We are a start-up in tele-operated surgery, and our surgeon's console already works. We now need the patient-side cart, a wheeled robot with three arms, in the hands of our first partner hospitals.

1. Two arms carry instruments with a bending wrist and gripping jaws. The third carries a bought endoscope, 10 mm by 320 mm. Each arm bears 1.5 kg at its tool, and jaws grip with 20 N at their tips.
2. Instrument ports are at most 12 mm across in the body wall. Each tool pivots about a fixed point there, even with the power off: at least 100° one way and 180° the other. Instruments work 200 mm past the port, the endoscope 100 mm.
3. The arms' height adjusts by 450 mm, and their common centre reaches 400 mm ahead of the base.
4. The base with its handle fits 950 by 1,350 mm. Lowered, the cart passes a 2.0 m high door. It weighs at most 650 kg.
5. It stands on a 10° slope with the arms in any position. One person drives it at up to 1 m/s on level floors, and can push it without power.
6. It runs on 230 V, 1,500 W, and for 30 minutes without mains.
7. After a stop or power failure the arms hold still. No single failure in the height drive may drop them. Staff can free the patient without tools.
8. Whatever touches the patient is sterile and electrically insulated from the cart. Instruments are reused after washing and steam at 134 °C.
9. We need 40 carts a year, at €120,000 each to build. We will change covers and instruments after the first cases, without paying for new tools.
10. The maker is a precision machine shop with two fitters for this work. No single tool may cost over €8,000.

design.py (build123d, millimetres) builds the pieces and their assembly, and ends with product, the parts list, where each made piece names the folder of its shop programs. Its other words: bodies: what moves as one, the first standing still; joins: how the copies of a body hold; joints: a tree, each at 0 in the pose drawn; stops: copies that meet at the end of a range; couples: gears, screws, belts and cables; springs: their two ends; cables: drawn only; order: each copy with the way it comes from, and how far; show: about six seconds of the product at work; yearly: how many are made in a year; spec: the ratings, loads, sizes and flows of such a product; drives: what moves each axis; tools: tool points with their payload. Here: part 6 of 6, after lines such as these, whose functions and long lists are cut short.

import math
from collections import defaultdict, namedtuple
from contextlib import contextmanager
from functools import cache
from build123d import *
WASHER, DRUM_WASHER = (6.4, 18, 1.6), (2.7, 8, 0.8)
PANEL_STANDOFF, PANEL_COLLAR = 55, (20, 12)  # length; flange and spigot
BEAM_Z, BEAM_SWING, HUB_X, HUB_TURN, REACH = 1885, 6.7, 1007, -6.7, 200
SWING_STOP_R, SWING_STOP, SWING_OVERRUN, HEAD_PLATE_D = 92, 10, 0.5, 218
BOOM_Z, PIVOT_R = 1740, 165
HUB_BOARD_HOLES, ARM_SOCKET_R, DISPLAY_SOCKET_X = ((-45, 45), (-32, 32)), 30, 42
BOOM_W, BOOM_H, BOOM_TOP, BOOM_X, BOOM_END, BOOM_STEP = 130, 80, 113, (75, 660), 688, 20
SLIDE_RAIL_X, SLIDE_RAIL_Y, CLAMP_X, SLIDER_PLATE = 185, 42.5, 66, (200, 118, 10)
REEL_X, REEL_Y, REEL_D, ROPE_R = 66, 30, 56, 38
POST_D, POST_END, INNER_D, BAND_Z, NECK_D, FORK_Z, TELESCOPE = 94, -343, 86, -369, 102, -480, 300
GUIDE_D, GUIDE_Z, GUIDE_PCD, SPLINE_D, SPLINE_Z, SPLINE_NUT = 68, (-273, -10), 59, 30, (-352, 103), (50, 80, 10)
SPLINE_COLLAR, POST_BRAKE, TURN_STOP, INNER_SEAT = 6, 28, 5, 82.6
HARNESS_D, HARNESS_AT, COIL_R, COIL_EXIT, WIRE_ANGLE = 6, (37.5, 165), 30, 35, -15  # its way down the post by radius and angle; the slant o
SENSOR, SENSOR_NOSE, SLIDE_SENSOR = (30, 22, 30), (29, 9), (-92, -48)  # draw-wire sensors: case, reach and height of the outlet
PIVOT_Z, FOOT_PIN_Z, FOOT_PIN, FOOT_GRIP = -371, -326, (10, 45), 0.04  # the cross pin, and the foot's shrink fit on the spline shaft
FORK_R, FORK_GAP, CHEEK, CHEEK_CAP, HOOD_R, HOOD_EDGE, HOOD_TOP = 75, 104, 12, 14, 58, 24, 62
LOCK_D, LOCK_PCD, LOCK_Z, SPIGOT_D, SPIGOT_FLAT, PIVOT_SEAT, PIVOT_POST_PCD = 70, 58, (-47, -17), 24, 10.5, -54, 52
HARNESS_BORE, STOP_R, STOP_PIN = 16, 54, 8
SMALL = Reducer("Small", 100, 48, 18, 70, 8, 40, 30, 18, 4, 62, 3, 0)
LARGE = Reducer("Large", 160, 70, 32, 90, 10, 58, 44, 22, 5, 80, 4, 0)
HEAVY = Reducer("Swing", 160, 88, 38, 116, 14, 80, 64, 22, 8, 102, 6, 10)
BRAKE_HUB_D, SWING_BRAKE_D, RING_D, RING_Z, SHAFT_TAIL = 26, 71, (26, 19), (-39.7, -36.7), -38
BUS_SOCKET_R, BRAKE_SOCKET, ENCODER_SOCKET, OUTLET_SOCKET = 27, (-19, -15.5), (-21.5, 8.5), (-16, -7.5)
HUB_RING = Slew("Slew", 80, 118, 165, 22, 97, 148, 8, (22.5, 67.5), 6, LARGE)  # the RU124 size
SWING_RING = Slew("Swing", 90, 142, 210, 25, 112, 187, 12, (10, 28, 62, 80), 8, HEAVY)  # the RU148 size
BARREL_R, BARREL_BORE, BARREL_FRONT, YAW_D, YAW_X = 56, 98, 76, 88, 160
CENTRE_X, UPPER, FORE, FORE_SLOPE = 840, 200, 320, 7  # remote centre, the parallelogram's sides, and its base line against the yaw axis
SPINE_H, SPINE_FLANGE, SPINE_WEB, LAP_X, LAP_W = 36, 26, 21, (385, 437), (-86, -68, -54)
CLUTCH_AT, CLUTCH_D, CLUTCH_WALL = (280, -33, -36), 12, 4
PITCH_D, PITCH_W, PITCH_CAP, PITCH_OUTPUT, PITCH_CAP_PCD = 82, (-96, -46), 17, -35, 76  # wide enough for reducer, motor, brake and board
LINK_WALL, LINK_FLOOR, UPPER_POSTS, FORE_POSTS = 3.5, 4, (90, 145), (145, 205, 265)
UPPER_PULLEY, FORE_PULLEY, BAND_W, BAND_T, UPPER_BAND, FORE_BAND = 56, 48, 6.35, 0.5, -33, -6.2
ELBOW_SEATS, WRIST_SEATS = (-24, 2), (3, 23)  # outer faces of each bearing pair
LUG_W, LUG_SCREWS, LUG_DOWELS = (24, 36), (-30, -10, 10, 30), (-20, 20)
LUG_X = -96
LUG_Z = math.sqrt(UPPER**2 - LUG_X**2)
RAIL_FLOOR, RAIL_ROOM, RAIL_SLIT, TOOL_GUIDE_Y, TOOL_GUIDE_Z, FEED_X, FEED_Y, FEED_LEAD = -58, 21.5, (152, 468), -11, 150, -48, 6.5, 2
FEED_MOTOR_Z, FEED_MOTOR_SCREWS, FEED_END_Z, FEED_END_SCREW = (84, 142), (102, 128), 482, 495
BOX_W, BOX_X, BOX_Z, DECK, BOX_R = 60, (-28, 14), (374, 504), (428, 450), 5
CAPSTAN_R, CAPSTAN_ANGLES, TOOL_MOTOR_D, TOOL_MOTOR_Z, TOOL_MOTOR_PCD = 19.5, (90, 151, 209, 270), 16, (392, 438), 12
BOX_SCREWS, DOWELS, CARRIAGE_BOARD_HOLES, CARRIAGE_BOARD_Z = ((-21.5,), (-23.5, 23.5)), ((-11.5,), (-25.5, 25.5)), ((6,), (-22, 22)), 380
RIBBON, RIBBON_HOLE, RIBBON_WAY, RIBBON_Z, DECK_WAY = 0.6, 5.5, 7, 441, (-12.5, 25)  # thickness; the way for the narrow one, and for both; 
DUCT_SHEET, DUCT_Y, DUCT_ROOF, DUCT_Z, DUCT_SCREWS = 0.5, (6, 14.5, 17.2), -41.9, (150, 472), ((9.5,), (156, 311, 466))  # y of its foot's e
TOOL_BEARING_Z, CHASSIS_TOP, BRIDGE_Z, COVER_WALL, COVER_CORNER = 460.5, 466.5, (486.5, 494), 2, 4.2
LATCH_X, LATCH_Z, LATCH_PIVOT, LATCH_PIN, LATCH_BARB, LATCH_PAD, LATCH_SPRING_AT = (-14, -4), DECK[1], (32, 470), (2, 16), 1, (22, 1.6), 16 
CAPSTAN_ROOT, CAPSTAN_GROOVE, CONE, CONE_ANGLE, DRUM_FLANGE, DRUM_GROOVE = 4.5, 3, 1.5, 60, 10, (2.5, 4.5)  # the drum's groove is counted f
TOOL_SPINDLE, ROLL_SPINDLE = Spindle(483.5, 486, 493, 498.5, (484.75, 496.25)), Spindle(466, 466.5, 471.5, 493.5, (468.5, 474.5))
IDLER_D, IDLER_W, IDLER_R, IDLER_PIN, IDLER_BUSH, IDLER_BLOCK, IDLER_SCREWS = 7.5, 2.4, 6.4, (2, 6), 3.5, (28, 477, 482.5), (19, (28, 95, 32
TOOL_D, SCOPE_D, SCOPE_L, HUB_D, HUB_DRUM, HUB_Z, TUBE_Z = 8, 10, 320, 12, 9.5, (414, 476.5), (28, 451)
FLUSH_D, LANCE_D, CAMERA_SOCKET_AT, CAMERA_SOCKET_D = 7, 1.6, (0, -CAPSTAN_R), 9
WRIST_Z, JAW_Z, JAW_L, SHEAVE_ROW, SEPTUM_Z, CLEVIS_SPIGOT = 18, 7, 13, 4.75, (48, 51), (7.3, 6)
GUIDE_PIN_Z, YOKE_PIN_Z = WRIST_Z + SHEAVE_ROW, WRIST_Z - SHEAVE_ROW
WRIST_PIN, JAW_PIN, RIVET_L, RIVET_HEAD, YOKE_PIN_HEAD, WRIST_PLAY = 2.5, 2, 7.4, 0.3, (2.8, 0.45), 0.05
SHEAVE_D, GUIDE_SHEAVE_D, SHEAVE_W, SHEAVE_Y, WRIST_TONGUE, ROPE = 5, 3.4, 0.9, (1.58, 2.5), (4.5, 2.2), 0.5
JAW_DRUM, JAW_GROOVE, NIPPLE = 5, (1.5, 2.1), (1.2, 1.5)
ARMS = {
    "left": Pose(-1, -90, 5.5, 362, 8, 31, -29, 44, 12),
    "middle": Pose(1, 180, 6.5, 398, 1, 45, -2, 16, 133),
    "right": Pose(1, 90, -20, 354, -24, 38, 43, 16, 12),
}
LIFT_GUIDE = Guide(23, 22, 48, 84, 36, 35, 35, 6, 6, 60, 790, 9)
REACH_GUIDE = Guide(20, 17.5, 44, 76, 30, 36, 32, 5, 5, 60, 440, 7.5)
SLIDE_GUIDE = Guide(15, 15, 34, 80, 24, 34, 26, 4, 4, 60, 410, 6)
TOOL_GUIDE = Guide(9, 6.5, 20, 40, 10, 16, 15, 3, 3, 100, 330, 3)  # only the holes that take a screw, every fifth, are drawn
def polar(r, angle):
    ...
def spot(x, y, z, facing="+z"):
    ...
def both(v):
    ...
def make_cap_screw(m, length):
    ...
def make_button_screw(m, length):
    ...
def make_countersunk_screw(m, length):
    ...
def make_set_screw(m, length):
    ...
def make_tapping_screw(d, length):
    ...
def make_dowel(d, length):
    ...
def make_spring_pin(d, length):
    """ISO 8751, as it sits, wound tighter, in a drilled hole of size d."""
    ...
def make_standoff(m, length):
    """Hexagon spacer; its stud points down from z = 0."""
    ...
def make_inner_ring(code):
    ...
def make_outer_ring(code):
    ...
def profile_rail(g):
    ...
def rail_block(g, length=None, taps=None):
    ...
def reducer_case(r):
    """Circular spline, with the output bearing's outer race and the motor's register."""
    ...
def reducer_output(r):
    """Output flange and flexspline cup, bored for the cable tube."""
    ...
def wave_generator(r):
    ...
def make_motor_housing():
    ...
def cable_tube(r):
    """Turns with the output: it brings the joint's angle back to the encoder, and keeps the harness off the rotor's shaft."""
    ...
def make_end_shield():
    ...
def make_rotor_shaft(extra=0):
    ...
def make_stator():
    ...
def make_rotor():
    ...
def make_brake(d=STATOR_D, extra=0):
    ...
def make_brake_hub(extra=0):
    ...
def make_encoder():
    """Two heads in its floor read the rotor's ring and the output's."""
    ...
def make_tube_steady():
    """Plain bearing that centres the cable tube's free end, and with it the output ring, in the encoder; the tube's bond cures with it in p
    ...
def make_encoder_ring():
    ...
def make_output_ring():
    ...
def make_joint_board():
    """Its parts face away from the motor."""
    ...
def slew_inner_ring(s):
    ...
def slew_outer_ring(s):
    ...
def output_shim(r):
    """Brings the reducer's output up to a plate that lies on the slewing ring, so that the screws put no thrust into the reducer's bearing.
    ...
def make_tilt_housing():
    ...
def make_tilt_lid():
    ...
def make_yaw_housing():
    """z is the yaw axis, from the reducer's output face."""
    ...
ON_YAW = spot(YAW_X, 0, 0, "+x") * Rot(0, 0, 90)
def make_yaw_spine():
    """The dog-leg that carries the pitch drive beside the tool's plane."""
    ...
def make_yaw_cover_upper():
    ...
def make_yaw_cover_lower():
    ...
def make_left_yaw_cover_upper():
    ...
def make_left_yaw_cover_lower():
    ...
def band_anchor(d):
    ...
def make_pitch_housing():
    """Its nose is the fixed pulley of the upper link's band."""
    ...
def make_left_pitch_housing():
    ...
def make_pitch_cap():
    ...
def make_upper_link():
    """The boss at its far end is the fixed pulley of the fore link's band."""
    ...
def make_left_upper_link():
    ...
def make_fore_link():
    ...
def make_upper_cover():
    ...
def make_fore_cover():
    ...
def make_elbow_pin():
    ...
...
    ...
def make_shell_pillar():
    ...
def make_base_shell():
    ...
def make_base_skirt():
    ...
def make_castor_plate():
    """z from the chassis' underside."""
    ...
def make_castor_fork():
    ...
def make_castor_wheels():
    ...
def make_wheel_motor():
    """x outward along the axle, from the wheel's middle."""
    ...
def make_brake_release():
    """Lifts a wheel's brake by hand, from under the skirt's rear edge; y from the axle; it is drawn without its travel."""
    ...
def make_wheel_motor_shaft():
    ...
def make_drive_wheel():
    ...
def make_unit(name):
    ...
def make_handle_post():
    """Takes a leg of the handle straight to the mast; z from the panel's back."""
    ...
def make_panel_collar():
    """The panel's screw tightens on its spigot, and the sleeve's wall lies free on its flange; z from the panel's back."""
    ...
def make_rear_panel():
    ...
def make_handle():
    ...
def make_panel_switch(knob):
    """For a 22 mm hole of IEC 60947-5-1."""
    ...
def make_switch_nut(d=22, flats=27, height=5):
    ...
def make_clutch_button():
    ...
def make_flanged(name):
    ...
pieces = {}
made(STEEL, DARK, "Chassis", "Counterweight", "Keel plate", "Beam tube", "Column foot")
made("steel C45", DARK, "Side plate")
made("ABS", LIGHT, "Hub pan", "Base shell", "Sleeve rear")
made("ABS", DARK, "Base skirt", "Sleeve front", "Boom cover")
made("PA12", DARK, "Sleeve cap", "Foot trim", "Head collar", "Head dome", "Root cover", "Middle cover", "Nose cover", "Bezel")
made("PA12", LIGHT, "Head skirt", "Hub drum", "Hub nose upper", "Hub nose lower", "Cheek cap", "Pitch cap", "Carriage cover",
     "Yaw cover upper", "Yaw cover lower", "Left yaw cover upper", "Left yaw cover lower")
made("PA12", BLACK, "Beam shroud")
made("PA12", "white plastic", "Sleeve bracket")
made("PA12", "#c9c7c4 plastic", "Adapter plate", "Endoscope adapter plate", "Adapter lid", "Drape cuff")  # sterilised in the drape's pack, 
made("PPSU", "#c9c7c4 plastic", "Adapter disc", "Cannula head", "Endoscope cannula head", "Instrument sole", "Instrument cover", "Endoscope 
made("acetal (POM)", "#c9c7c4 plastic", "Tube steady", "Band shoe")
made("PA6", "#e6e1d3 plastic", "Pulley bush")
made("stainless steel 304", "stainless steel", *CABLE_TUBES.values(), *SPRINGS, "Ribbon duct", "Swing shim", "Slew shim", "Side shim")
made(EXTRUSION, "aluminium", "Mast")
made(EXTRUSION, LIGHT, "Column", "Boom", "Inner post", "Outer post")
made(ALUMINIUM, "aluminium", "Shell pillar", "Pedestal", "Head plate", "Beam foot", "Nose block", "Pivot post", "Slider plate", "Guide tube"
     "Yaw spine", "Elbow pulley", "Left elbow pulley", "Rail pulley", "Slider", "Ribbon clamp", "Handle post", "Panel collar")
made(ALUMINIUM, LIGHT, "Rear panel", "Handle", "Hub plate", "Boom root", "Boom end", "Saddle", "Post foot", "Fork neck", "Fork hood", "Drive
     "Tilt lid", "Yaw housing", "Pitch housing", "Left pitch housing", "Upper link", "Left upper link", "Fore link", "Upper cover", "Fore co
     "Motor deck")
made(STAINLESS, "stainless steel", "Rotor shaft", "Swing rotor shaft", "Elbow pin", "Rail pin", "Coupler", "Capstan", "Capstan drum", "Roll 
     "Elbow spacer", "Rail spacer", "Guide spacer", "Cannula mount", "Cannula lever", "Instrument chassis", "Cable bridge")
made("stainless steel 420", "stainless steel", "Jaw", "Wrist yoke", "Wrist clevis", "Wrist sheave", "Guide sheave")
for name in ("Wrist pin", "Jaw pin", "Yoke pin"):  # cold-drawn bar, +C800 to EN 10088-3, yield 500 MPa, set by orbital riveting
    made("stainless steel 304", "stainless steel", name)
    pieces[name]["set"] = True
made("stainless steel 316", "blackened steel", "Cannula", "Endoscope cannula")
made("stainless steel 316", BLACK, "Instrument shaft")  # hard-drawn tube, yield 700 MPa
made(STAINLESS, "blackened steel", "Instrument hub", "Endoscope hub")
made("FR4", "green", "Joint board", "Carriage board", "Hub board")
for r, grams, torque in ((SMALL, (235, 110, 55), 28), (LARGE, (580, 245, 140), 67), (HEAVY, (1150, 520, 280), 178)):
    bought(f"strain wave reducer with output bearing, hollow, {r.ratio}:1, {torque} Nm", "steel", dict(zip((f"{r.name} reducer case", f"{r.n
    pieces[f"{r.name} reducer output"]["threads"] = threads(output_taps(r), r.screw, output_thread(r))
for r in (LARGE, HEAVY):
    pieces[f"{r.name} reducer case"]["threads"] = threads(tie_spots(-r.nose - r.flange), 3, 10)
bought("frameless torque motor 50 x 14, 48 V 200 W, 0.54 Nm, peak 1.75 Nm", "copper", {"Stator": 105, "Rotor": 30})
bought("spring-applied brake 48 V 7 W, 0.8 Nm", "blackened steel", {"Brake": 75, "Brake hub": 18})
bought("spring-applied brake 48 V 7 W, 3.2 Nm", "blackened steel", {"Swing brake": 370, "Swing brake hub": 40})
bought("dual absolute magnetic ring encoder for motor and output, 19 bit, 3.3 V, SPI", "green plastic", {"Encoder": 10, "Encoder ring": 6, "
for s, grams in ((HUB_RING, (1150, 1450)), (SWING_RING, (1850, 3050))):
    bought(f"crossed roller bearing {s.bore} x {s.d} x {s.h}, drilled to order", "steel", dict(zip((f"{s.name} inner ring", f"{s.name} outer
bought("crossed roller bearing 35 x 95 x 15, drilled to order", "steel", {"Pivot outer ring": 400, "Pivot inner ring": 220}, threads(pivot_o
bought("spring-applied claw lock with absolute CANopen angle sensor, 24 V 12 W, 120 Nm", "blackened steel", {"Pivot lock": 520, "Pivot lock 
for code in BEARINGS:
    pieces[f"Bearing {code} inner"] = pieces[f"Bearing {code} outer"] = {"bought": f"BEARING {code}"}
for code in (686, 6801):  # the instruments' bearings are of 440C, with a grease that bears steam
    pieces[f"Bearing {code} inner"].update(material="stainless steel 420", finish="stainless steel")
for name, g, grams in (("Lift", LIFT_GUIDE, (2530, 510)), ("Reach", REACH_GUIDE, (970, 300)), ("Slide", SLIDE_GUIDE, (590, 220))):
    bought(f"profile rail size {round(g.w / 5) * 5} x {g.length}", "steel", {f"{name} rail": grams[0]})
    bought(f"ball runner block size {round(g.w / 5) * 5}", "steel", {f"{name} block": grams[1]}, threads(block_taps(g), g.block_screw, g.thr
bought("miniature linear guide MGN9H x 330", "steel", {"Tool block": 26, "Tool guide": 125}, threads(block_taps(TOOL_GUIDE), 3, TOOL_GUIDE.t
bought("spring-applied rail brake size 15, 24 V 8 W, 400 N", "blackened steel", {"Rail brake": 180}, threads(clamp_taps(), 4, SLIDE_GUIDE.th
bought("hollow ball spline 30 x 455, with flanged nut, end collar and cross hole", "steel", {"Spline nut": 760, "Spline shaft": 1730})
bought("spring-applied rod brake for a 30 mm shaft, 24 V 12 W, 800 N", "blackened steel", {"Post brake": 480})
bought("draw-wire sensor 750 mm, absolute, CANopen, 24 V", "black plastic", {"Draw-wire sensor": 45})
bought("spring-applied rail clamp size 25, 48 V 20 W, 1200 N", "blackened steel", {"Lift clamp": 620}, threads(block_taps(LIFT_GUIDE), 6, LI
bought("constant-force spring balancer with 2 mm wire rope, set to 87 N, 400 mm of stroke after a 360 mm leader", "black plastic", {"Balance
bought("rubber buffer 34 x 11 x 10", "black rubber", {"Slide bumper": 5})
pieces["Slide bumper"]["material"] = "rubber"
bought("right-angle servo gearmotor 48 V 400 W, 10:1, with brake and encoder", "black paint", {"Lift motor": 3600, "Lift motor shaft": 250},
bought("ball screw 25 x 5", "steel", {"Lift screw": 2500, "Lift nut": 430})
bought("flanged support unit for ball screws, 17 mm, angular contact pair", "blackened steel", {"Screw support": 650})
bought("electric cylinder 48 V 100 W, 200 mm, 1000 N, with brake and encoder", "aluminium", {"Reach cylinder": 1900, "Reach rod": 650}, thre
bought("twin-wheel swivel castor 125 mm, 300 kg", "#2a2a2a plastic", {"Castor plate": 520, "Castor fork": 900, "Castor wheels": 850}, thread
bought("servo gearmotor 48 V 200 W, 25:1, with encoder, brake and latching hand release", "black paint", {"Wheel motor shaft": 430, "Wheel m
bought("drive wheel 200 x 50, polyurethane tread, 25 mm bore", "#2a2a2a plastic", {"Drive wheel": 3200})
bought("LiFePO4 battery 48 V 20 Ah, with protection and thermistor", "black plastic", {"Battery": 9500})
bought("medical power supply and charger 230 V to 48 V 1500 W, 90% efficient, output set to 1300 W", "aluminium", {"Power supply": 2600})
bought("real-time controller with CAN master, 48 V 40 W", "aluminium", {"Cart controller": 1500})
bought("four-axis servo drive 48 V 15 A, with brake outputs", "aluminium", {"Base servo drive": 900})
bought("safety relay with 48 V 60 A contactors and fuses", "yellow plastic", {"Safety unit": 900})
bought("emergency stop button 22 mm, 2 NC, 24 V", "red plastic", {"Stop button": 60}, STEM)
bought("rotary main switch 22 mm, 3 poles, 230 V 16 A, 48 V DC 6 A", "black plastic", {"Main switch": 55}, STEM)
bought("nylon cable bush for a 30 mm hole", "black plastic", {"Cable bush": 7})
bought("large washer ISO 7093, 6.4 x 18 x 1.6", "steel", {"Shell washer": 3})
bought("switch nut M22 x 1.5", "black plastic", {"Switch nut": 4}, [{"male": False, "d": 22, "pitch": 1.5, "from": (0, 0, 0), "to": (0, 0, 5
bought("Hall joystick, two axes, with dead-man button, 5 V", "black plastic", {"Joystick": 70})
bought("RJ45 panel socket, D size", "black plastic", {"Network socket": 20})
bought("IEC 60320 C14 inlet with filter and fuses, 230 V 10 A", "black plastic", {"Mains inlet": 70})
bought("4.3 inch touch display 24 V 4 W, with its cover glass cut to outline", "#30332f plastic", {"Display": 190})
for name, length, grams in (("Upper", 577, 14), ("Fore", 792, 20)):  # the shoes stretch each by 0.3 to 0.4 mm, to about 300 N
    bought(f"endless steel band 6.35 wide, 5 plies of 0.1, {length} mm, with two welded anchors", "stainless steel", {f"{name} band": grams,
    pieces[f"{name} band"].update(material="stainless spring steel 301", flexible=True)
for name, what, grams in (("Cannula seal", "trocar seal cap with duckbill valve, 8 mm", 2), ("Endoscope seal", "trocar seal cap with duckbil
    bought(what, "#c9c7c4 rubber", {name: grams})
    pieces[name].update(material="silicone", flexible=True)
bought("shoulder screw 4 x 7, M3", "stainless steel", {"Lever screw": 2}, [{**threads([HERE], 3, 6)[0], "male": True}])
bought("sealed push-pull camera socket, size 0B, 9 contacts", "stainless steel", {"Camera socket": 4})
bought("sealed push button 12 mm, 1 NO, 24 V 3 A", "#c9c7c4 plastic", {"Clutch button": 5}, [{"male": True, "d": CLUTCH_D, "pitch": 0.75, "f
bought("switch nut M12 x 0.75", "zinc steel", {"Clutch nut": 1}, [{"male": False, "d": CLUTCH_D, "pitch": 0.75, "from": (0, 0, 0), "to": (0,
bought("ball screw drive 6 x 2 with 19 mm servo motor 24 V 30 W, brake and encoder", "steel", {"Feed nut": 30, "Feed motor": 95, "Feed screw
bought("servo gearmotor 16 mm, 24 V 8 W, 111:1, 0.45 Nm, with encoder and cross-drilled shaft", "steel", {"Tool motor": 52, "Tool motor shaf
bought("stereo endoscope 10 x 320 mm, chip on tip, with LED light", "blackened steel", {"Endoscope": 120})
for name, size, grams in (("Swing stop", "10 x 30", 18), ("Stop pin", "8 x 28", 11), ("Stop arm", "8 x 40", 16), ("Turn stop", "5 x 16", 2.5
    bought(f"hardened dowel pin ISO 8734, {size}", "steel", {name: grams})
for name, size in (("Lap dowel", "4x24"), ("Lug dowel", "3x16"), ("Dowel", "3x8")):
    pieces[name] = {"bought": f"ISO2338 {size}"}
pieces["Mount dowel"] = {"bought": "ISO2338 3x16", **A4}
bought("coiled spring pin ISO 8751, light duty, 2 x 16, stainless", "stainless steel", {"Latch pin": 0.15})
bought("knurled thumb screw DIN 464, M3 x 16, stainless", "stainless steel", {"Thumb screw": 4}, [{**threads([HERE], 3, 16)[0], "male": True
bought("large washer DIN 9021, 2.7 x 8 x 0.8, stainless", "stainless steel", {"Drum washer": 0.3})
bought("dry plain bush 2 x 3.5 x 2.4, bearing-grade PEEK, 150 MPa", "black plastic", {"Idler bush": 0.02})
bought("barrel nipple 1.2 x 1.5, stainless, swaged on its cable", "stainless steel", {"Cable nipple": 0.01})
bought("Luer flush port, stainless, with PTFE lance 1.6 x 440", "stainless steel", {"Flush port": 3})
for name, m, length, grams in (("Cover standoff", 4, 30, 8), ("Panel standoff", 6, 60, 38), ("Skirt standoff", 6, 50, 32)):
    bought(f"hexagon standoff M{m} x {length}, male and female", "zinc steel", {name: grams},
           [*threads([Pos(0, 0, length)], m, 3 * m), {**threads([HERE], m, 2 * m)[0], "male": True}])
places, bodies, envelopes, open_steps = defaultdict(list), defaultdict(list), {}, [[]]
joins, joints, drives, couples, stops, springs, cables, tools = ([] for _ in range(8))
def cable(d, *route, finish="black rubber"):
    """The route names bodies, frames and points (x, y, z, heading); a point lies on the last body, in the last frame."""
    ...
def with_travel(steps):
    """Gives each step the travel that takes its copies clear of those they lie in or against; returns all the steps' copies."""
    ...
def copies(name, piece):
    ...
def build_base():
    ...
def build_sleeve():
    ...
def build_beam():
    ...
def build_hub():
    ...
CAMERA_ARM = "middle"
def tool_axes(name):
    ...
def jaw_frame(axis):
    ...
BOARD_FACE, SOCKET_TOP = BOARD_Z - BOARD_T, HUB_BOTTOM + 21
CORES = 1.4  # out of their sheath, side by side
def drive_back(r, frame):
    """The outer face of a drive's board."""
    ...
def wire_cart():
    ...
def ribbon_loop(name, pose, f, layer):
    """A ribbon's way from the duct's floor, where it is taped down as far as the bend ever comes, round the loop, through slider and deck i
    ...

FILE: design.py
def wire_arm(name, pose, f):
    boom, post, inner, fork, barrel, link, upper, fore, rail, carriage = (f"{name} {body}" for body in
                                                                          ("boom", "post", "inner post", "fork", "barrel", "yaw link", "upper link", "fore link", "rail", "carriage"))
    h, z, loop = pose.hand, BOOM_H + 6, pose.slide / 2 + 325
    tilt, yaw, pitch = drive_back(LARGE, f.barrel * spot(0, 0, -FORK_GAP / 2, "-z")), drive_back(SMALL, f.arm * ON_YAW), drive_back(SMALL, f.pitch * Pos(0, 0, PITCH_OUTPUT))
    down, slant = polar(*HARNESS_AT), (0, *polar(1, -90 - COIL_EXIT))
    coil = [(*polar(COIL_R, a), BRAKE_FACE - 5 - (HARNESS_D + 0.3) * k / 4, (*polar(1, a - 90), 0)) for k in range(12) for a in [45 - 90 * k]]  # opens out as the post is drawn down
    plug = lambda side, out=False: (0, side * (BUS_SOCKET_R - 4), -1.2, (0, -side if out else side, 0))
    cable(HARNESS_D, "hub", f.pivot, (ARM_SOCKET_R - PIVOT_R, 0, SOCKET_TOP, "+z"), (-115, 0, z - 25, "+z"), (-75, 0, z, "+x"), boom, f.boom, (-40, -30, z, (1, -1, 0)), (0, -47, z + 2, "+x"), (150, -45, 96, "+x"), (loop, -45, 96, "+x"),
          post, (loop, 45, 96, "-x"), f.post, (0, 45, 96, "-x"), (-32, 26, 84, (-0.3, -1, -0.7)), (*down, 52, "-z"), (*down, BRAKE_FACE + 16, "-z"), (*polar(HARNESS_AT[0], 125), BRAKE_FACE - 4, (*polar(1, 30), 0)),
          *coil[:6], inner, *coil[6:], (0, COIL_R + 1, FOOT_DECK, slant), (0, 6, FOOT_DECK - 25 / math.tan(math.radians(COIL_EXIT)), slant), (0, 0, PIVOT_Z - 25, "-z"), fork, f.fork, (0, 0, HOOD_R, "-z"),
          barrel, f.barrel, (*polar(43, -90 - pose.tilt), 6, "+z"), (*polar(42, -90 - pose.tilt), 28, "+z"))
    cable(CORES, barrel, f.barrel, (*polar(42, -90 - pose.tilt), 28, "+z"), tilt, (-16, 20, -5, (1, -1, 0)), (-6, 13, -4, "+x"), plug(1))
    cable(CORES, barrel, tilt, plug(-1, True), (8, -13, -4.5, "+x"), (30, -4, -5, "+x"), f.barrel, (42, 0, 24, "-z"))
    cable(5, barrel, f.barrel, (42, 0, 24, "-z"), (58, 0, 4, "+x"), yaw, (0, 8, -14, "+z"))
    cable(CORES, barrel, yaw, (0, 8, -14, "+z"), plug(1))
    cable(CORES, barrel, yaw, plug(-1, True), (0, -7, -7, "+y"), (0, 0, 0, "+z"))
    cable(5, barrel, yaw, (0, 0, 0, "+z"), link, f.spine, (YAW_X + SPINE_FLANGE, 0, 0, "+x"), (225, -8, 6 * h, (1, -0.2, 0.3 * h)), (280, -20, 23 * h, (1, -0.4, 0)),
          (335, -48, 24 * h, (1, -0.5, 0.1 * h)), (400, -80, 28 * h, (1, -0.2, 0.1 * h)), (440, -87, 31 * h, (1, 0, 0.2 * h)), f.pitch, (-PITCH_D / 2 - 10, 0, PITCH_W[0] + 6, "+x"))
    cable(CORES, link, f.pitch, (-PITCH_D / 2 - 10, 0, PITCH_W[0] + 6, "+x"), (-37, 0, PITCH_W[0] - 2, (0.4, 0, -1)), pitch, (-34.8, 0, 0, "-z"), (-29, -2, -4.4, (1, -0.4, 0)), (-7, -14, -4, "+x"), plug(-1))
    cable(RIBBON, link, pitch, (OUTLET_SOCKET[0] + 3, -OUTLET_SOCKET[1], -1.5, "+x"), (-4, 4, -4, (1, -1, 0)), (0, 0, 2, "+z"), upper, f.upper, (0, 0, PITCH_OUTPUT, "+z"), (8, 0, -21.5, "+x"), (30, 0, -21.5, "+x"),
          (UPPER_POSTS[0], 9, -24, "+x"), (UPPER_POSTS[1], 9, -32, "+x"), (UPPER - 34, 0, -39, "+x"), (UPPER - 6, 0, -39, "+x"), fore, f.fore, (0, 0, -33, "+z"), (0, 0, 2, "+z"), (6, 0, 7, "+x"), (30, 4, 7, "+x"),
          (FORE_POSTS[0], 9, 7, "+x"), (FORE_POSTS[-1], 9, -3, "+x"), (FORE - 28, 0, -8.3, "+x"), (FORE - 5, 0, -8.3, "+x"), rail, f.lug, (0, 0, -3, "+z"), (0, 0, 22, "+z"), (5, 0, LUG_W[0] + 2.8, "+x"), (LUG_REACH - 4, 0, LUG_W[0] + 2.8, "+x"),
          f.rail, (LUG_X + LUG_REACH, 23 * h, LUG_Z, (0, -h, 0)), (LUG_X + LUG_REACH, 18 + 2 * h, LUG_Z, (0, -h, 0)), (RAIL_FLOOR, 18, LUG_Z + 4, (1, 0, 2)),
          *ribbon_loop(name, pose, f, 1), (-10.5, 24.5, CARRIAGE_BOARD_Z + 5, "-z"), finish="#b5651d plastic")
    cable(RIBBON, rail, f.rail, (FEED_X - 5, FEED_Y + 7, FEED_MOTOR_Z[1], "+z"), (RAIL_FLOOR + 1, 17, DUCT_Z[0], "+z"), *ribbon_loop(name, pose, f, 0),
          (DECK_WAY[0], 16, TOOL_MOTOR_Z[0] - 2, "-y"), (DECK_WAY[0], -18, TOOL_MOTOR_Z[0] - 2, "-y"), (-7.5, -24.5, CARRIAGE_BOARD_Z + 5, "-z"), finish="#b5651d plastic")
    for x in both(2.5):  # the set-up brakes' feed goes to the clutch button and back
        cable(CORES, link, f.spine, (260 + x, -15, 17 * h, (0, 0, -h)), (270 + x, -16, -14 * h, (0, 0, -h)), (CLUTCH_AT[0] + x, CLUTCH_AT[1] + 4, (CLUTCH_AT[2] + 12) * h, "-y"))
    cable(3, boom, f.boom, (150, -45, 96, "+x"), (162, -15, 70, "-z"), (136, 0, 48, "-x"), (LOCK_D / 2, 0, 48, "-x"))
    cable(3, post, f.post, (60, 45, 97, "+x"), (116, 45, 60, "-z"), (104, 42.5, 31.5, "-x"), (CLAMP_X + 20, 42.5, 31.5, "-x"))
    cable(2, post, f.post, (*down, NUT_FACE + 20, "-z"), (*polar(GUIDE_D / 2, HARNESS_AT[1] - 20), NUT_FACE - 8, "+x"))
    for sensor in sensor_places():
        cable(2, post, f.post, (-32, 26, 84, "-y"), (-30, -20, 86, "-y"), f.post * sensor, (-SENSOR_NOSE[0], 0, SENSOR[2], "-z"))
    wire, outlet = polar(ROPE_R, WIRE_ANGLE), SLIDER_Z1 + SENSOR_NOSE[1]
    cable(0.5, post, f.post, (*wire, outlet - 3, "-z"), inner, (*wire, FOOT_DECK + 3, "-z"), finish="steel")
    cable(0.5, post, f.post, (SLIDE_SENSOR[0] - 3, SLIDE_SENSOR[1], outlet, "-x"), boom, f.boom * WIRE_END, (0, 0, 3, "-z"), finish="steel")
    cable(2, fork, f.fork, (0, 0, HOOD_TOP - 2.5, "-x"), (-23, 0, HOOD_TOP, "+z"))
    for x in both(ROPE_R):
        cable(2, post, f.post, (x, -0.8, SLIDER_Z1 + 2 + REEL_D / 2, "-z"), (x, -0.8, -12, "-z"), inner, (x, 0, POST_END + 8, "-z"), finish="steel")
    if name == CAMERA_ARM:  # with a loop for the roll
        z = BRIDGE_Z[0] - 4
        cable(2, f"{name} shaft", f.carriage, (0, 0, TUBE_Z[1], "+z"), (0, 0, HUB_Z[1], "+z"), carriage, (4, 6, z, "+y"), (-10, 14, z, "-x"), (-23, 0, z, "-y"), (-9, -18, z, "+x"),
              (*CAMERA_SOCKET_AT, BRIDGE_Z[0] + 2, "+z"), (*CAMERA_SOCKET_AT, BOX_Z[1] - 11, "+z"))
    for angle, _, _ in tool_axes(name).values():
        cable(1.5, carriage, f.carriage * Rot(0, 0, angle), (CAPSTAN_R, 0, TOOL_MOTOR_Z[0], "-z"), (CAPSTAN_R, 0, CARRIAGE_BOARD_Z + 5, "-z"))
    string_instrument(name, f.carriage)


def jaw_run(name, axis, c, run):
    """From the jaw's nipple round its drum; the opening run (1) goes on over the yoke's sheave."""
    r, z, side = JAW_NIPPLE.position.X, sum(JAW_GROOVE) / 2, both(1)[run]
    return [f"{name} {axis}", c * jaw_frame(axis), (r, 0, z, (0, side, 0)), (0, side * r, z, "-x"), f"{name} yoke", c, *[(*in_shaft(*strands(axis)[run]), YOKE_PIN_Z, "+z")] * run]


def string_instrument(name, c):
    """Tungsten cables; their turns round hub, capstans and drums, and the crimps at the yoke and the capstans, are not drawn."""
    drum = (CAPSTAN_ROOT + ROPE) / 2
    for axis, (angle, _, _) in tool_axes(name).items():
        capstan = f"{name} {axis} capstan"
        for run, side in enumerate(both(1)):
            if axis == "roll":
                z = ROLL_SPINDLE.runs[run]
                cable(ROPE, f"{name} shaft", c * Rot(0, 0, angle), (0, side * (HUB_DRUM + ROPE) / 2, z, "+x"), capstan, (CAPSTAN_R, side * drum, z, "+x"), finish="steel")
                continue
            (x, y), idler = strands(axis)[run], idler_frames(run)[CAPSTAN_ANGLES.index(angle) - 1]
            rising = (idler * Pos(-IDLER_D / 2, 0, 0)).position
            past_lance = (Vector(in_shaft(x, y)) + Vector(rising.X, rising.Y)).normalized() * 2
            cable(ROPE, *(jaw_run(name, axis, c, run) if y else (f"{name} yoke", c)), (x, y, WRIST_Z, "+z"), f"{name} shaft", (*in_shaft(x, y), GUIDE_PIN_Z, "+z"), (*in_shaft(x, y), SEPTUM_Z[1], "+z"),
                  (past_lance.X, past_lance.Y, sum(TUBE_Z) / 2, "+z"), f"{name} carriage", c * idler, (-IDLER_D / 2, 0, 0, "+z"), (0, 0, IDLER_D / 2, "+x"),
                  capstan, (math.sqrt(CAPSTAN_R**2 - drum**2) - IDLER_R, 0, IDLER_D / 2, "+x"), finish="steel")


build_base()
build_sleeve()
build_beam()
build_hub()
wire_cart()


if __name__ == "__main__":
    assembly = Compound(children=[
        *copies("Chassis", make_chassis()),  # Chassis
        *copies("Cable bush", make_cable_bush()),  # Cable bush
        *copies("Castor plate", make_castor_plate()),  # Castor plate
        *copies("Castor fork", make_castor_fork()),  # Castor fork
        *copies("Castor wheels", make_castor_wheels()),  # Castor wheels
        *copies("Wheel motor", make_wheel_motor()),  # Wheel motor
        *copies("Brake release", make_brake_release()),  # Brake release
        *copies("Wheel motor shaft", make_wheel_motor_shaft()),  # Wheel motor shaft
        *copies("Drive wheel", make_drive_wheel()),  # Drive wheel
        *copies("Lift motor", make_lift_motor()),  # Lift motor
        *copies("Lift motor shaft", make_lift_motor_shaft()),  # Lift motor shaft
        *copies("Pedestal", make_pedestal()),  # Pedestal
        *copies("Screw support", make_screw_support()),  # Screw support
        *copies("Lift screw", make_lift_screw()),  # Lift screw
        *copies("Lift nut", make_lift_nut()),  # Lift nut
        *copies("Column foot", make_column_foot()),  # Column foot
        *copies("Mast", make_mast()),  # Mast
        *copies("Lift rail", profile_rail(LIFT_GUIDE)),  # Lift rail
        *copies("Column", make_column()),  # Column
        *copies("Lift block", rail_block(LIFT_GUIDE)),  # Lift block
        *copies("Lift clamp", rail_block(LIFT_GUIDE, 96)),  # Lift clamp
        *copies("Counterweight", make_counterweight()),  # Counterweight
        *copies("Keel plate", make_keel_plate()),  # Keel plate
        *copies("Battery", make_unit("Battery")),  # Battery
        *copies("Power supply", make_unit("Power supply")),  # Power supply
        *copies("Cart controller", make_unit("Cart controller")),  # Cart controller
        *copies("Base servo drive", make_unit("Base servo drive")),  # Base servo drive
        *copies("Safety unit", make_unit("Safety unit")),  # Safety unit
        *copies("Shell pillar", make_shell_pillar()),  # Shell pillar
        *copies("Base shell", make_base_shell()),  # Base shell
        *copies("Foot trim", make_foot_trim()),  # Foot trim
        *copies("Shell washer", make_large_washer(*WASHER)),  # Shell washer
        *copies("Skirt standoff", make_standoff(6, 50)),  # Skirt standoff
        *copies("Base skirt", make_base_skirt()),  # Base skirt
        *copies("Sleeve front", make_sleeve_front()),  # Sleeve front
        *copies("Sleeve bracket", make_sleeve_bracket()),  # Sleeve bracket
        *copies("Panel standoff", make_standoff(6, PANEL_STANDOFF)),  # Panel standoff
        *copies("Panel collar", make_panel_collar()),  # Panel collar
        *copies("Sleeve rear", make_sleeve_rear()),  # Sleeve rear
        *copies("Rear panel", make_rear_panel()),  # Rear panel
        *copies("Handle", make_handle()),  # Handle
        *copies("Handle post", make_handle_post()),  # Handle post
        *copies("Stop button", make_panel_switch(40)),  # Stop button
        *copies("Switch nut", make_switch_nut()),  # Switch nut
        *copies("Joystick", make_flanged("Joystick")),  # Joystick
        *copies("Main switch", make_panel_switch(28)),  # Main switch
        *copies("Network socket", make_flanged("Network socket")),  # Network socket
        *copies("Mains inlet", make_flanged("Mains inlet")),  # Mains inlet
        *copies("Sleeve cap", make_sleeve_cap()),  # Sleeve cap
        *copies("Head collar", make_head_collar()),  # Head collar
        *copies("Head plate", make_head_plate()),  # Head plate
        *copies("Swing reducer case", reducer_case(HEAVY)),  # Swing reducer case
        *copies("Swing reducer output", reducer_output(HEAVY)),  # Swing reducer output
        *copies("Swing wave generator", wave_generator(HEAVY)),  # Swing wave generator
        *copies("Swing cable tube", cable_tube(HEAVY)),  # Swing cable tube
        *copies("Swing rotor shaft", make_rotor_shaft(HEAVY.extra)),  # Swing rotor shaft
        *copies("Swing brake", make_brake(SWING_BRAKE_D, HEAVY.extra)),  # Swing brake
        *copies("Swing brake hub", make_brake_hub(HEAVY.extra)),  # Swing brake hub
        *copies("Swing outer ring", slew_outer_ring(SWING_RING)),  # Swing outer ring
        *copies("Swing inner ring", slew_inner_ring(SWING_RING)),  # Swing inner ring
        *copies("Swing shim", output_shim(HEAVY)),  # Swing shim
        *copies("Large reducer case", reducer_case(LARGE)),  # Large reducer case
        *copies("Large reducer output", reducer_output(LARGE)),  # Large reducer output
        *copies("Large wave generator", wave_generator(LARGE)),  # Large wave generator
        *copies("Motor housing", make_motor_housing()),  # Motor housing
        *copies("Stator", make_stator()),  # Stator
        *copies("Rotor shaft", make_rotor_shaft()),  # Rotor shaft
        *copies("Rotor", make_rotor()),  # Rotor
        *copies("Bearing 6803 inner", make_inner_ring(6803)),  # Bearing 6803 inner
        *copies("Bearing 6803 outer", make_outer_ring(6803)),  # Bearing 6803 outer
        *copies("End shield", make_end_shield()),  # End shield
        *copies("Brake", make_brake()),  # Brake
        *copies("Brake hub", make_brake_hub()),  # Brake hub
        *copies("Encoder", make_encoder()),  # Encoder
        *copies("Encoder ring", make_encoder_ring()),  # Encoder ring
        *copies("Output ring", make_output_ring()),  # Output ring
        *copies("Tube steady", make_tube_steady()),  # Tube steady
        *copies("Joint board", make_joint_board()),  # Joint board
        *copies("Cable tube", cable_tube(SMALL)),  # Cable tube
        *copies("Long cable tube", cable_tube(LARGE)),  # Long cable tube
        *copies("Swing stop", make_dowel(SWING_STOP, 30)),  # Swing stop
        *copies("Slew outer ring", slew_outer_ring(HUB_RING)),  # Slew outer ring
        *copies("Slew inner ring", slew_inner_ring(HUB_RING)),  # Slew inner ring
        *copies("Slew shim", output_shim(LARGE)),  # Slew shim
        *copies("Beam foot", make_beam_foot()),  # Beam foot
        *copies("Head skirt", make_head_skirt()),  # Head skirt
        *copies("Beam tube", make_beam_tube()),  # Beam tube
        *copies("Reach cylinder", make_reach_cylinder()),  # Reach cylinder
        *copies("Reach rod", make_reach_rod()),  # Reach rod
        *copies("Reach rail", profile_rail(REACH_GUIDE)),  # Reach rail
        *copies("Reach block", rail_block(REACH_GUIDE)),  # Reach block
        *copies("Side plate", make_side_plate()),  # Side plate
        *copies("Side shim", make_side_shim()),  # Side shim
        *copies("Head dome", make_head_dome()),  # Head dome
        *copies("Beam shroud", make_beam_shroud()),  # Beam shroud
        *copies("Root cover", make_root_cover()),  # Root cover
        *copies("Middle cover", make_middle_cover()),  # Middle cover
        *copies("Nose block", make_nose_block()),  # Nose block
        *copies("Nose cover", make_nose_cover()),  # Nose cover
        *copies("Hub plate", make_hub_plate()),  # Hub plate
        *copies("Hub drum", make_hub_drum()),  # Hub drum
        *copies("Boom", make_boom()),  # Boom
        *copies("Slide rail", profile_rail(SLIDE_GUIDE)),  # Slide rail
        *copies("Rail brake", rail_block(SLIDE_GUIDE, 40, clamp_taps())),  # Rail brake
        *copies("Slide block", rail_block(SLIDE_GUIDE)),  # Slide block
        *copies("Slide bumper", make_slide_bumper()),  # Slide bumper
        *copies("Boom root", make_boom_root()),  # Boom root
        *copies("Boom end", make_boom_end()),  # Boom end
        *copies("Pivot lock", make_pivot_lock()),  # Pivot lock
        *copies("Pivot lock hub", make_pivot_lock_hub()),  # Pivot lock hub
        *copies("Pivot post", make_pivot_post()),  # Pivot post
        *copies("Pivot inner ring", make_pivot_inner_ring()),  # Pivot inner ring
        *copies("Pivot outer ring", make_pivot_outer_ring()),  # Pivot outer ring
        *copies("Stop pin", make_dowel(STOP_PIN, 28)),  # Stop pin
        *copies("Stop arm", make_dowel(STOP_PIN, 40)),  # Stop arm
        *copies("Slider plate", make_slider_plate()),  # Slider plate
        *copies("Balancer", make_balancer()),  # Balancer
        *copies("Fork hood", make_fork_hood()),  # Fork hood
        *copies("Fork neck", make_fork_neck()),  # Fork neck
        *copies("Post foot", make_post_foot()),  # Post foot
        *copies("Guide tube", make_guide_tube()),  # Guide tube
        *copies("Spline nut", make_spline_nut()),  # Spline nut
        *copies("Post brake", make_post_brake()),  # Post brake
        *copies("Draw-wire sensor", make_draw_wire_sensor()),  # Draw-wire sensor
        *copies("Turn stop", make_dowel(TURN_STOP, 16)),  # Turn stop
        *copies("Spline shaft", make_spline_shaft()),  # Spline shaft
        *copies("Foot pin", make_dowel(*FOOT_PIN)),  # Foot pin
        *copies("Inner post", make_inner_post()),  # Inner post
        *copies("Saddle", make_saddle()),  # Saddle
        *copies("Outer post", make_outer_post()),  # Outer post
        *copies("Cover standoff", make_standoff(4, 30)),  # Cover standoff
        *copies("Boom cover", make_boom_cover()),  # Boom cover
        *copies("Tilt housing", make_tilt_housing()),  # Tilt housing
        *copies("Tilt lid", make_tilt_lid()),  # Tilt lid
        *copies("Bearing 6805 inner", make_inner_ring(6805)),  # Bearing 6805 inner
        *copies("Bearing 6805 outer", make_outer_ring(6805)),  # Bearing 6805 outer
        *copies("Yaw housing", make_yaw_housing()),  # Yaw housing
        *copies("Small reducer case", reducer_case(SMALL)),  # Small reducer case
        *copies("Small reducer output", reducer_output(SMALL)),  # Small reducer output
        *copies("Small wave generator", wave_generator(SMALL)),  # Small wave generator
        *copies("Drive cheek", make_drive_cheek()),  # Drive cheek
        *copies("Cheek cap", make_cheek_cap()),  # Cheek cap
        *copies("Idler cheek", make_idler_cheek()),  # Idler cheek
        *copies("Yaw spine", make_yaw_spine()),  # Yaw spine
        *copies("Lap dowel", make_dowel(4, 24)),  # Lap dowel
        *copies("Clutch button", make_clutch_button()),  # Clutch button
        *copies("Clutch nut", make_switch_nut(CLUTCH_D, 14, 2.5)),  # Clutch nut
        *copies("Left pitch housing", make_left_pitch_housing()),  # Left pitch housing
        *copies("Pitch cap", make_pitch_cap()),  # Pitch cap
        *copies("Left yaw cover upper", make_left_yaw_cover_upper()),  # Left yaw cover upper
        *copies("Left yaw cover lower", make_left_yaw_cover_lower()),  # Left yaw cover lower
        *copies("Fore link", make_fore_link()),  # Fore link
        *copies("Rail lug", make_rail_lug()),  # Rail lug
        *copies("Lug dowel", make_dowel(3, 16)),  # Lug dowel
        *copies("Rail pin", make_rail_pin()),  # Rail pin
        *copies("Rail spacer", bearing_spacer(WRIST_SEATS)),  # Rail spacer
        *copies("Rail pulley", make_rail_pulley()),  # Rail pulley
        *copies("Pulley bush", make_pulley_bush()),  # Pulley bush
        *copies("Fore band", make_fore_band()),  # Fore band
        *copies("Fore anchor", band_anchor(FORE_PULLEY)),  # Fore anchor
        *copies("Band shoe", make_band_shoe()),  # Band shoe
        *copies("Fore cover", make_fore_cover()),  # Fore cover
        *copies("Elbow pin", make_elbow_pin()),  # Elbow pin
        *copies("Elbow spacer", bearing_spacer(ELBOW_SEATS)),  # Elbow spacer
        *copies("Upper link", make_upper_link()),  # Upper link
        *copies("Left upper link", make_left_upper_link()),  # Left upper link
        *copies("Elbow pulley", make_elbow_pulley()),  # Elbow pulley
        *copies("Left elbow pulley", make_left_elbow_pulley()),  # Left elbow pulley
        *copies("Upper band", make_upper_band()),  # Upper band
        *copies("Upper anchor", band_anchor(UPPER_PULLEY)),  # Upper anchor
        *copies("Upper cover", make_upper_cover()),  # Upper cover
        *copies("Instrument rail", make_instrument_rail()),  # Instrument rail
        *copies("Tool guide", profile_rail(TOOL_GUIDE)),  # Tool guide
        *copies("Tool block", rail_block(TOOL_GUIDE)),  # Tool block
        *copies("Feed motor", make_feed_motor()),  # Feed motor
        *copies("Feed bearing", make_feed_bearing()),  # Feed bearing
        *copies("Feed screw", make_feed_screw()),  # Feed screw
        *copies("Feed nut", make_feed_nut()),  # Feed nut
        *copies("Slider", make_slider()),  # Slider
        *copies("Ribbon duct", make_ribbon_duct()),  # Ribbon duct
        *copies("Ribbon clamp", make_ribbon_clamp()),  # Ribbon clamp
        *copies("Rail cover", make_rail_cover()),  # Rail cover
        *copies("Motor deck", make_motor_deck()),  # Motor deck
        *copies("Tool motor", make_tool_motor()),  # Tool motor
        *copies("Tool motor shaft", make_tool_motor_shaft()),  # Tool motor shaft
        *copies("Coupler", make_coupler()),  # Coupler
        *copies("Coupler spring", coil_spring("Coupler spring")),  # Coupler spring
        *copies("Drive pin", make_dowel(1, 6)),  # Drive pin
        *copies("Adapter plate", make_adapter_plate()),  # Adapter plate
        *copies("Endoscope adapter plate", make_endoscope_adapter_plate()),  # Endoscope adapter plate
        *copies("Adapter disc", make_adapter_disc()),  # Adapter disc
        *copies("Adapter lid", make_adapter_lid()),  # Adapter lid
        *copies("Dowel", make_dowel(3, 8)),  # Dowel
        *copies("Carriage cover", make_carriage_cover()),  # Carriage cover
        *copies("Carriage board", make_carriage_board()),  # Carriage board
        *copies("Cannula mount", make_cannula_mount()),  # Cannula mount
        *copies("Mount dowel", make_dowel(3, 16)),  # Mount dowel
        *copies("Drape cuff", make_drape_cuff()),  # Drape cuff
        *copies("Thumb screw", make_thumb_screw()),  # Thumb screw
        *copies("Cannula lever", make_cannula_lever()),  # Cannula lever
        *copies("Lever screw", make_lever_screw()),  # Lever screw
        *copies("Lever spring", coil_spring("Lever spring")),  # Lever spring
        *copies("Cannula", cannula(TOOL_D)),  # Cannula
        *copies("Cannula head", cannula_head(TOOL_D)),  # Cannula head
        *copies("Cannula seal", cannula_seal(TOOL_D)),  # Cannula seal
        *copies("Instrument chassis", make_instrument_chassis()),  # Instrument chassis
        *copies("Instrument sole", make_instrument_sole()),  # Instrument sole
        *copies("Bearing 686 inner", make_inner_ring(686)),  # Bearing 686 inner
        *copies("Bearing 686 outer", make_outer_ring(686)),  # Bearing 686 outer
        *copies("Capstan", make_capstan()),  # Capstan
        *copies("Roll capstan", make_capstan(ROLL_SPINDLE)),  # Roll capstan
        *copies("Bearing 6801 inner", make_inner_ring(6801)),  # Bearing 6801 inner
        *copies("Bearing 6801 outer", make_outer_ring(6801)),  # Bearing 6801 outer
        *copies("Instrument hub", make_instrument_hub()),  # Instrument hub
        *copies("Instrument shaft", make_instrument_shaft()),  # Instrument shaft
        *copies("Wrist yoke", make_wrist_yoke()),  # Wrist yoke
        *copies("Jaw", make_jaw()),  # Jaw
        *copies("Jaw pin", wrist_rivet(JAW_PIN)),  # Jaw pin
        *copies("Yoke pin", make_yoke_pin()),  # Yoke pin
        *copies("Wrist clevis", make_wrist_clevis()),  # Wrist clevis
        *copies("Wrist sheave", make_wrist_sheave()),  # Wrist sheave
        *copies("Guide sheave", make_guide_sheave()),  # Guide sheave

        *copies("Guide spacer", make_guide_spacer()),  # Guide spacer
        *copies("Shaft septum", make_shaft_septum()),  # Shaft septum
        *copies("Wrist pin", wrist_rivet(WRIST_PIN)),  # Wrist pin
        *copies("Cable bridge", make_cable_bridge()),  # Cable bridge
        *copies("Idler block", make_idler_block()),  # Idler block
        *copies("Capstan drum", make_capstan_drum()),  # Capstan drum
        *copies("Roll drum", make_capstan_drum(ROLL_SPINDLE)),  # Roll drum
        *copies("Drum washer", make_large_washer(*DRUM_WASHER)),  # Drum washer
        *copies("Cable nipple", make_dowel(*NIPPLE)),  # Cable nipple
        *copies("Idler", make_idler()),  # Idler
        *copies("Idler bush", make_idler_bush()),  # Idler bush
        *copies("Idler pin", make_dowel(*IDLER_PIN)),  # Idler pin
        *copies("Instrument cover", make_instrument_cover()),  # Instrument cover
        *copies("Flush port", make_flush_port()),  # Flush port
        *copies("Latch lever", make_latch_lever()),  # Latch lever
        *copies("Latch pin", make_spring_pin(*LATCH_PIN)),  # Latch pin
        *copies("Latch spring", coil_spring("Latch spring")),  # Latch spring
        *copies("Endoscope cover", make_endoscope_cover()),  # Endoscope cover
        *copies("Camera socket", make_camera_socket()),  # Camera socket
        *copies("Pitch housing", make_pitch_housing()),  # Pitch housing
        *copies("Yaw cover upper", make_yaw_cover_upper()),  # Yaw cover upper
        *copies("Yaw cover lower", make_yaw_cover_lower()),  # Yaw cover lower
        *copies("Endoscope cannula", cannula(SCOPE_D)),  # Endoscope cannula
        *copies("Endoscope cannula head", cannula_head(SCOPE_D)),  # Endoscope cannula head
        *copies("Endoscope seal", cannula_seal(SCOPE_D)),  # Endoscope seal
        *copies("Endoscope hub", make_endoscope_hub()),  # Endoscope hub
        *copies("Endoscope", make_endoscope()),  # Endoscope
        *copies("Hub pan", make_hub_pan()),  # Hub pan
        *copies("Hub board", make_hub_board()),  # Hub board
        *copies("Hub nose upper", make_hub_nose_upper()),  # Hub nose upper
        *copies("Hub nose lower", make_hub_nose_lower()),  # Hub nose lower
        *copies("Display", make_display()),  # Display
        *copies("Bezel", make_bezel()),  # Bezel
        *copies("Button screw M2.5x6", make_button_screw(2.5, 6)),  # Button screw M2.5x6
        *copies("Button screw M2.5x8", make_button_screw(2.5, 8)),  # Button screw M2.5x8
        *copies("Button screw M3x8", make_button_screw(3, 8)),  # Button screw M3x8
        *copies("Button screw M4x10", make_button_screw(4, 10)),  # Button screw M4x10
        *copies("Button screw M6x16", make_button_screw(6, 16)),  # Button screw M6x16
        *copies("Button screw M6x25", make_button_screw(6, 25)),  # Button screw M6x25
        *copies("Cap screw M2x6", make_cap_screw(2, 6)),  # Cap screw M2x6
        *copies("Cap screw M2x8", make_cap_screw(2, 8)),  # Cap screw M2x8
        *copies("Cap screw M2.5x8", make_cap_screw(2.5, 8)),  # Cap screw M2.5x8
        *copies("Cap screw M2.5x8 A4", make_cap_screw(2.5, 8)),  # Cap screw M2.5x8 A4
        *copies("Cap screw M2.5x10", make_cap_screw(2.5, 10)),  # Cap screw M2.5x10
        *copies("Cap screw M2.5x14 A4", make_cap_screw(2.5, 14)),  # Cap screw M2.5x14 A4
        *copies("Cap screw M2.5x20", make_cap_screw(2.5, 20)),  # Cap screw M2.5x20
        *copies("Cap screw M2.5x25 A4", make_cap_screw(2.5, 25)),  # Cap screw M2.5x25 A4
        *copies("Cap screw M2.5x30", make_cap_screw(2.5, 30)),  # Cap screw M2.5x30
        *copies("Cap screw M3x6", make_cap_screw(3, 6)),  # Cap screw M3x6
        *copies("Cap screw M3x8", make_cap_screw(3, 8)),  # Cap screw M3x8
        *copies("Cap screw M3x10", make_cap_screw(3, 10)),  # Cap screw M3x10
        *copies("Cap screw M3x16", make_cap_screw(3, 16)),  # Cap screw M3x16
        *copies("Cap screw M3x35", make_cap_screw(3, 35)),  # Cap screw M3x35
        *copies("Cap screw M3x40", make_cap_screw(3, 40)),  # Cap screw M3x40
        *copies("Cap screw M4x5", make_cap_screw(4, 5)),  # Cap screw M4x5
        *copies("Cap screw M4x8", make_cap_screw(4, 8)),  # Cap screw M4x8
        *copies("Cap screw M4x10", make_cap_screw(4, 10)),  # Cap screw M4x10
        *copies("Cap screw M4x12", make_cap_screw(4, 12)),  # Cap screw M4x12
        *copies("Cap screw M4x16", make_cap_screw(4, 16)),  # Cap screw M4x16
        *copies("Cap screw M4x20", make_cap_screw(4, 20)),  # Cap screw M4x20
        *copies("Cap screw M4x25", make_cap_screw(4, 25)),  # Cap screw M4x25
        *copies("Cap screw M4x30", make_cap_screw(4, 30)),  # Cap screw M4x30
        *copies("Cap screw M4x35", make_cap_screw(4, 35)),  # Cap screw M4x35
        *copies("Cap screw M5x10", make_cap_screw(5, 10)),  # Cap screw M5x10
        *copies("Cap screw M5x12", make_cap_screw(5, 12)),  # Cap screw M5x12
        *copies("Cap screw M5x14", make_cap_screw(5, 14)),  # Cap screw M5x14
        *copies("Cap screw M5x20", make_cap_screw(5, 20)),  # Cap screw M5x20
        *copies("Cap screw M5x40", make_cap_screw(5, 40)),  # Cap screw M5x40
        *copies("Cap screw M5x50", make_cap_screw(5, 50)),  # Cap screw M5x50
        *copies("Cap screw M5x70", make_cap_screw(5, 70)),  # Cap screw M5x70
        *copies("Cap screw M6x16", make_cap_screw(6, 16)),  # Cap screw M6x16
        *copies("Cap screw M6x20", make_cap_screw(6, 20)),  # Cap screw M6x20
        *copies("Cap screw M6x25", make_cap_screw(6, 25)),  # Cap screw M6x25
        *copies("Cap screw M6x30", make_cap_screw(6, 30)),  # Cap screw M6x30
        *copies("Cap screw M8x20", make_cap_screw(8, 20)),  # Cap screw M8x20
        *copies("Cap screw M8x25", make_cap_screw(8, 25)),  # Cap screw M8x25
        *copies("Cap screw M8x30", make_cap_screw(8, 30)),  # Cap screw M8x30
        *copies("Cap screw M8x35", make_cap_screw(8, 35)),  # Cap screw M8x35
        *copies("Cap screw M8x85", make_cap_screw(8, 85)),  # Cap screw M8x85
        *copies("Cap screw M10x25", make_cap_screw(10, 25)),  # Cap screw M10x25
        *copies("Cap screw M10x40", make_cap_screw(10, 40)),  # Cap screw M10x40
        *copies("Cap screw M10x55", make_cap_screw(10, 55)),  # Cap screw M10x55
        *copies("Cap screw M10x120", make_cap_screw(10, 120)),  # Cap screw M10x120
        *copies("Cap screw M12x50", make_cap_screw(12, 50)),  # Cap screw M12x50
        *copies("Countersunk screw M2x8 A4", make_countersunk_screw(2, 8)),  # Countersunk screw M2x8 A4
        *copies("Countersunk screw M2.5x8", make_countersunk_screw(2.5, 8)),  # Countersunk screw M2.5x8
        *copies("Countersunk screw M3x6", make_countersunk_screw(3, 6)),  # Countersunk screw M3x6
        *copies("Countersunk screw M3x10", make_countersunk_screw(3, 10)),  # Countersunk screw M3x10
        *copies("Countersunk screw M3x12", make_countersunk_screw(3, 12)),  # Countersunk screw M3x12
        *copies("Countersunk screw M4x10", make_countersunk_screw(4, 10)),  # Countersunk screw M4x10
        *copies("Countersunk screw M4x12", make_countersunk_screw(4, 12)),  # Countersunk screw M4x12
        *copies("Countersunk screw M4x16", make_countersunk_screw(4, 16)),  # Countersunk screw M4x16
        *copies("Set screw M3x12", make_set_screw(3, 12)),  # Set screw M3x12
        *copies("Set screw M3x16", make_set_screw(3, 16)),  # Set screw M3x16
        *copies("Tapping screw 2.2x6.5", make_tapping_screw(2.2, 6.5)),  # Tapping screw 2.2x6.5
        *copies("Tapping screw 2.9x9.5", make_tapping_screw(2.9, 9.5)),  # Tapping screw 2.9x9.5
        *copies("Tapping screw 4.2x32", make_tapping_screw(4.2, 32)),  # Tapping screw 4.2x32
    ])
    with_travel(open_steps[0])


def for_arms(names, **moves):
    return {f"{name} {axis.replace('_', ' ')}": value * (ARMS[name].hand if axis in ("yaw", "roll") else 1) for name in names for axis, value in moves.items()}


INSTRUMENT_ARMS = [name for name in ARMS if name != CAMERA_ARM]

product = {
    "name": "Patient cart of a three-arm surgical robot",
    "yearly": 40,
    "pieces": pieces,
    "bodies": dict(bodies),
    "joins": joins,
    "joints": joints,
    "stops": stops,
    "springs": springs,
    "couples": couples,
    "drives": drives,
    "tools": tools,
    # Supply: 230 V 10 A from the fused inlet over two poles of the main switch to the power supply; 48 V 27 A from there to the battery, which carries the peaks.
    # Logic rail, 48 V 3 A: battery, fuse, the main switch's third pole; it feeds the controller, the hub board and the contactors' coils, so that switch turns all of the cart off.
    # Drive rail, 48 V 60 A: battery, then the safety unit's contactors; the stop button opens them, and the brakes of the driven axes and the lift's clamps close by their springs.
    # Base servo drive, 4 x 15 A: lift motor (10 A) and both wheel motors (6 A each), with their brakes and encoders, by one cable each; the lift's clamps (0.8 A) by a pair in the trunk.
    # Trunk, 3 x 0.75 mm2 a pole fused at 12 A, with the logic rail's core and the field bus: unbroken from the safety unit to the hub board;
    #   branches of 2 x 0.5 mm2 a pole go to the swing board, the reach cylinder (driver built in, 3 A) and the hub drive's board.
    # Arm harness, 2 x 0.5 mm2 a pole on two contacts, fused at 10 A on the hub board: tilt, yaw and pitch boards in a chain, and branches to the set-up brakes and their sensors.
    # Set-up brakes, 24 V 4 x 0.5 A an arm, made from the logic rail: the current passes the arm's clutch button and then a switch on the hub board, which frees one arm at a time.
    #   No fault in board or program can open them unless the button is held, and an arm can still be led away after a stop. Without any power, the cannula levers and the wheels' hand releases free the patient.
    # Joint board: three-phase bridge for the motor's 5 A, limited to a peak of 13 A, brake output, and the input of the encoder that it sits on, which reads rotor and output.
    #   Its plugs: motor Pico-Lock of 8 ways, bus Pico-Lock of 6 (both with one pin-out), encoder SHL of 6, outlet SH of 6, brake SH of 2.
    # Set-up sensors, four an arm: each is a CANopen node with a number of its own on the harness' bus pair, and is fed by its 24 V core ahead of the clutch button.
    # Ribbon of 8 cores: 48 V 1.5 A, fused at 2 A on the pitch board, and the bus, to the carriage board, which makes 24 V for the four tool motors, and for the feed motor with its brake on the ribbon of 10.
    #   Its last two cores take the logic rail's 24 V (0.1 A) from an in-line plug with a 0.5 A fuse on the harness: the carriage's controller and its five encoders go on counting through a stop or a mains failure.
    #   At switching on, with no patient, insertion is homed on its upper stop; each instrument is homed inside its cannula as it is loaded.
    # Earth: a lead of its own from the inlet to the chassis, one to the rear panel, and a core in trunk and harness to each link; the battery has its own cut-out and thermistor.
    # Patient: cannula head and sterile adapter insulate all that enters the body from the arm.
    # Joystick and network socket go to the controller; the wheels run only while the joystick's dead-man button is held.
    # Endoscope: its lead ends at the socket in its own cover; video and the LED's supply go from there by the camera cable to the vision tower, a cabinet of its own that is left out.
    # Leads are threaded with their contacts crimped on, which then click into the plugs' housings.
    # Every lead has all the cores of its part, return included, and is drawn as one sheath; a branch leaves it at a splice, and the trunk's run along the reach cylinder is not drawn
    "cables": cables,
    "order": open_steps[0],
    "show": [
        {"move": {"lift": 170, "reach": 120, "swing": -BEAM_SWING, "hub": BEAM_SWING}, "seconds": 1.5},
        {"move": {**for_arms(ARMS, tilt=6, pitch=30), **for_arms(INSTRUMENT_ARMS, yaw=8, insertion=170), f"{CAMERA_ARM} insertion": 70}, "seconds": 1.5},
        {"move": {**for_arms(INSTRUMENT_ARMS, yaw=-12, pitch=45, roll=120, wrist=45, jaw_A=30, jaw_B=30), **for_arms([CAMERA_ARM], yaw=10, roll=45)}, "seconds": 1.2},
        {"move": {**for_arms(INSTRUMENT_ARMS, yaw=5, pitch=20, insertion=140, roll=-90, wrist=-40, jaw_A=0, jaw_B=0), **for_arms([CAMERA_ARM], yaw=-10, roll=0)}, "seconds": 1.2},
        {"move": for_arms(INSTRUMENT_ARMS, roll=0, wrist=0), "seconds": 0.4},
        {"move": for_arms(ARMS, tilt=0, yaw=0, pitch=0, insertion=0), "seconds": 1.2},
    ],
    "spec": {"grams": 510000, "volts": 230, "watts": 1500},
}
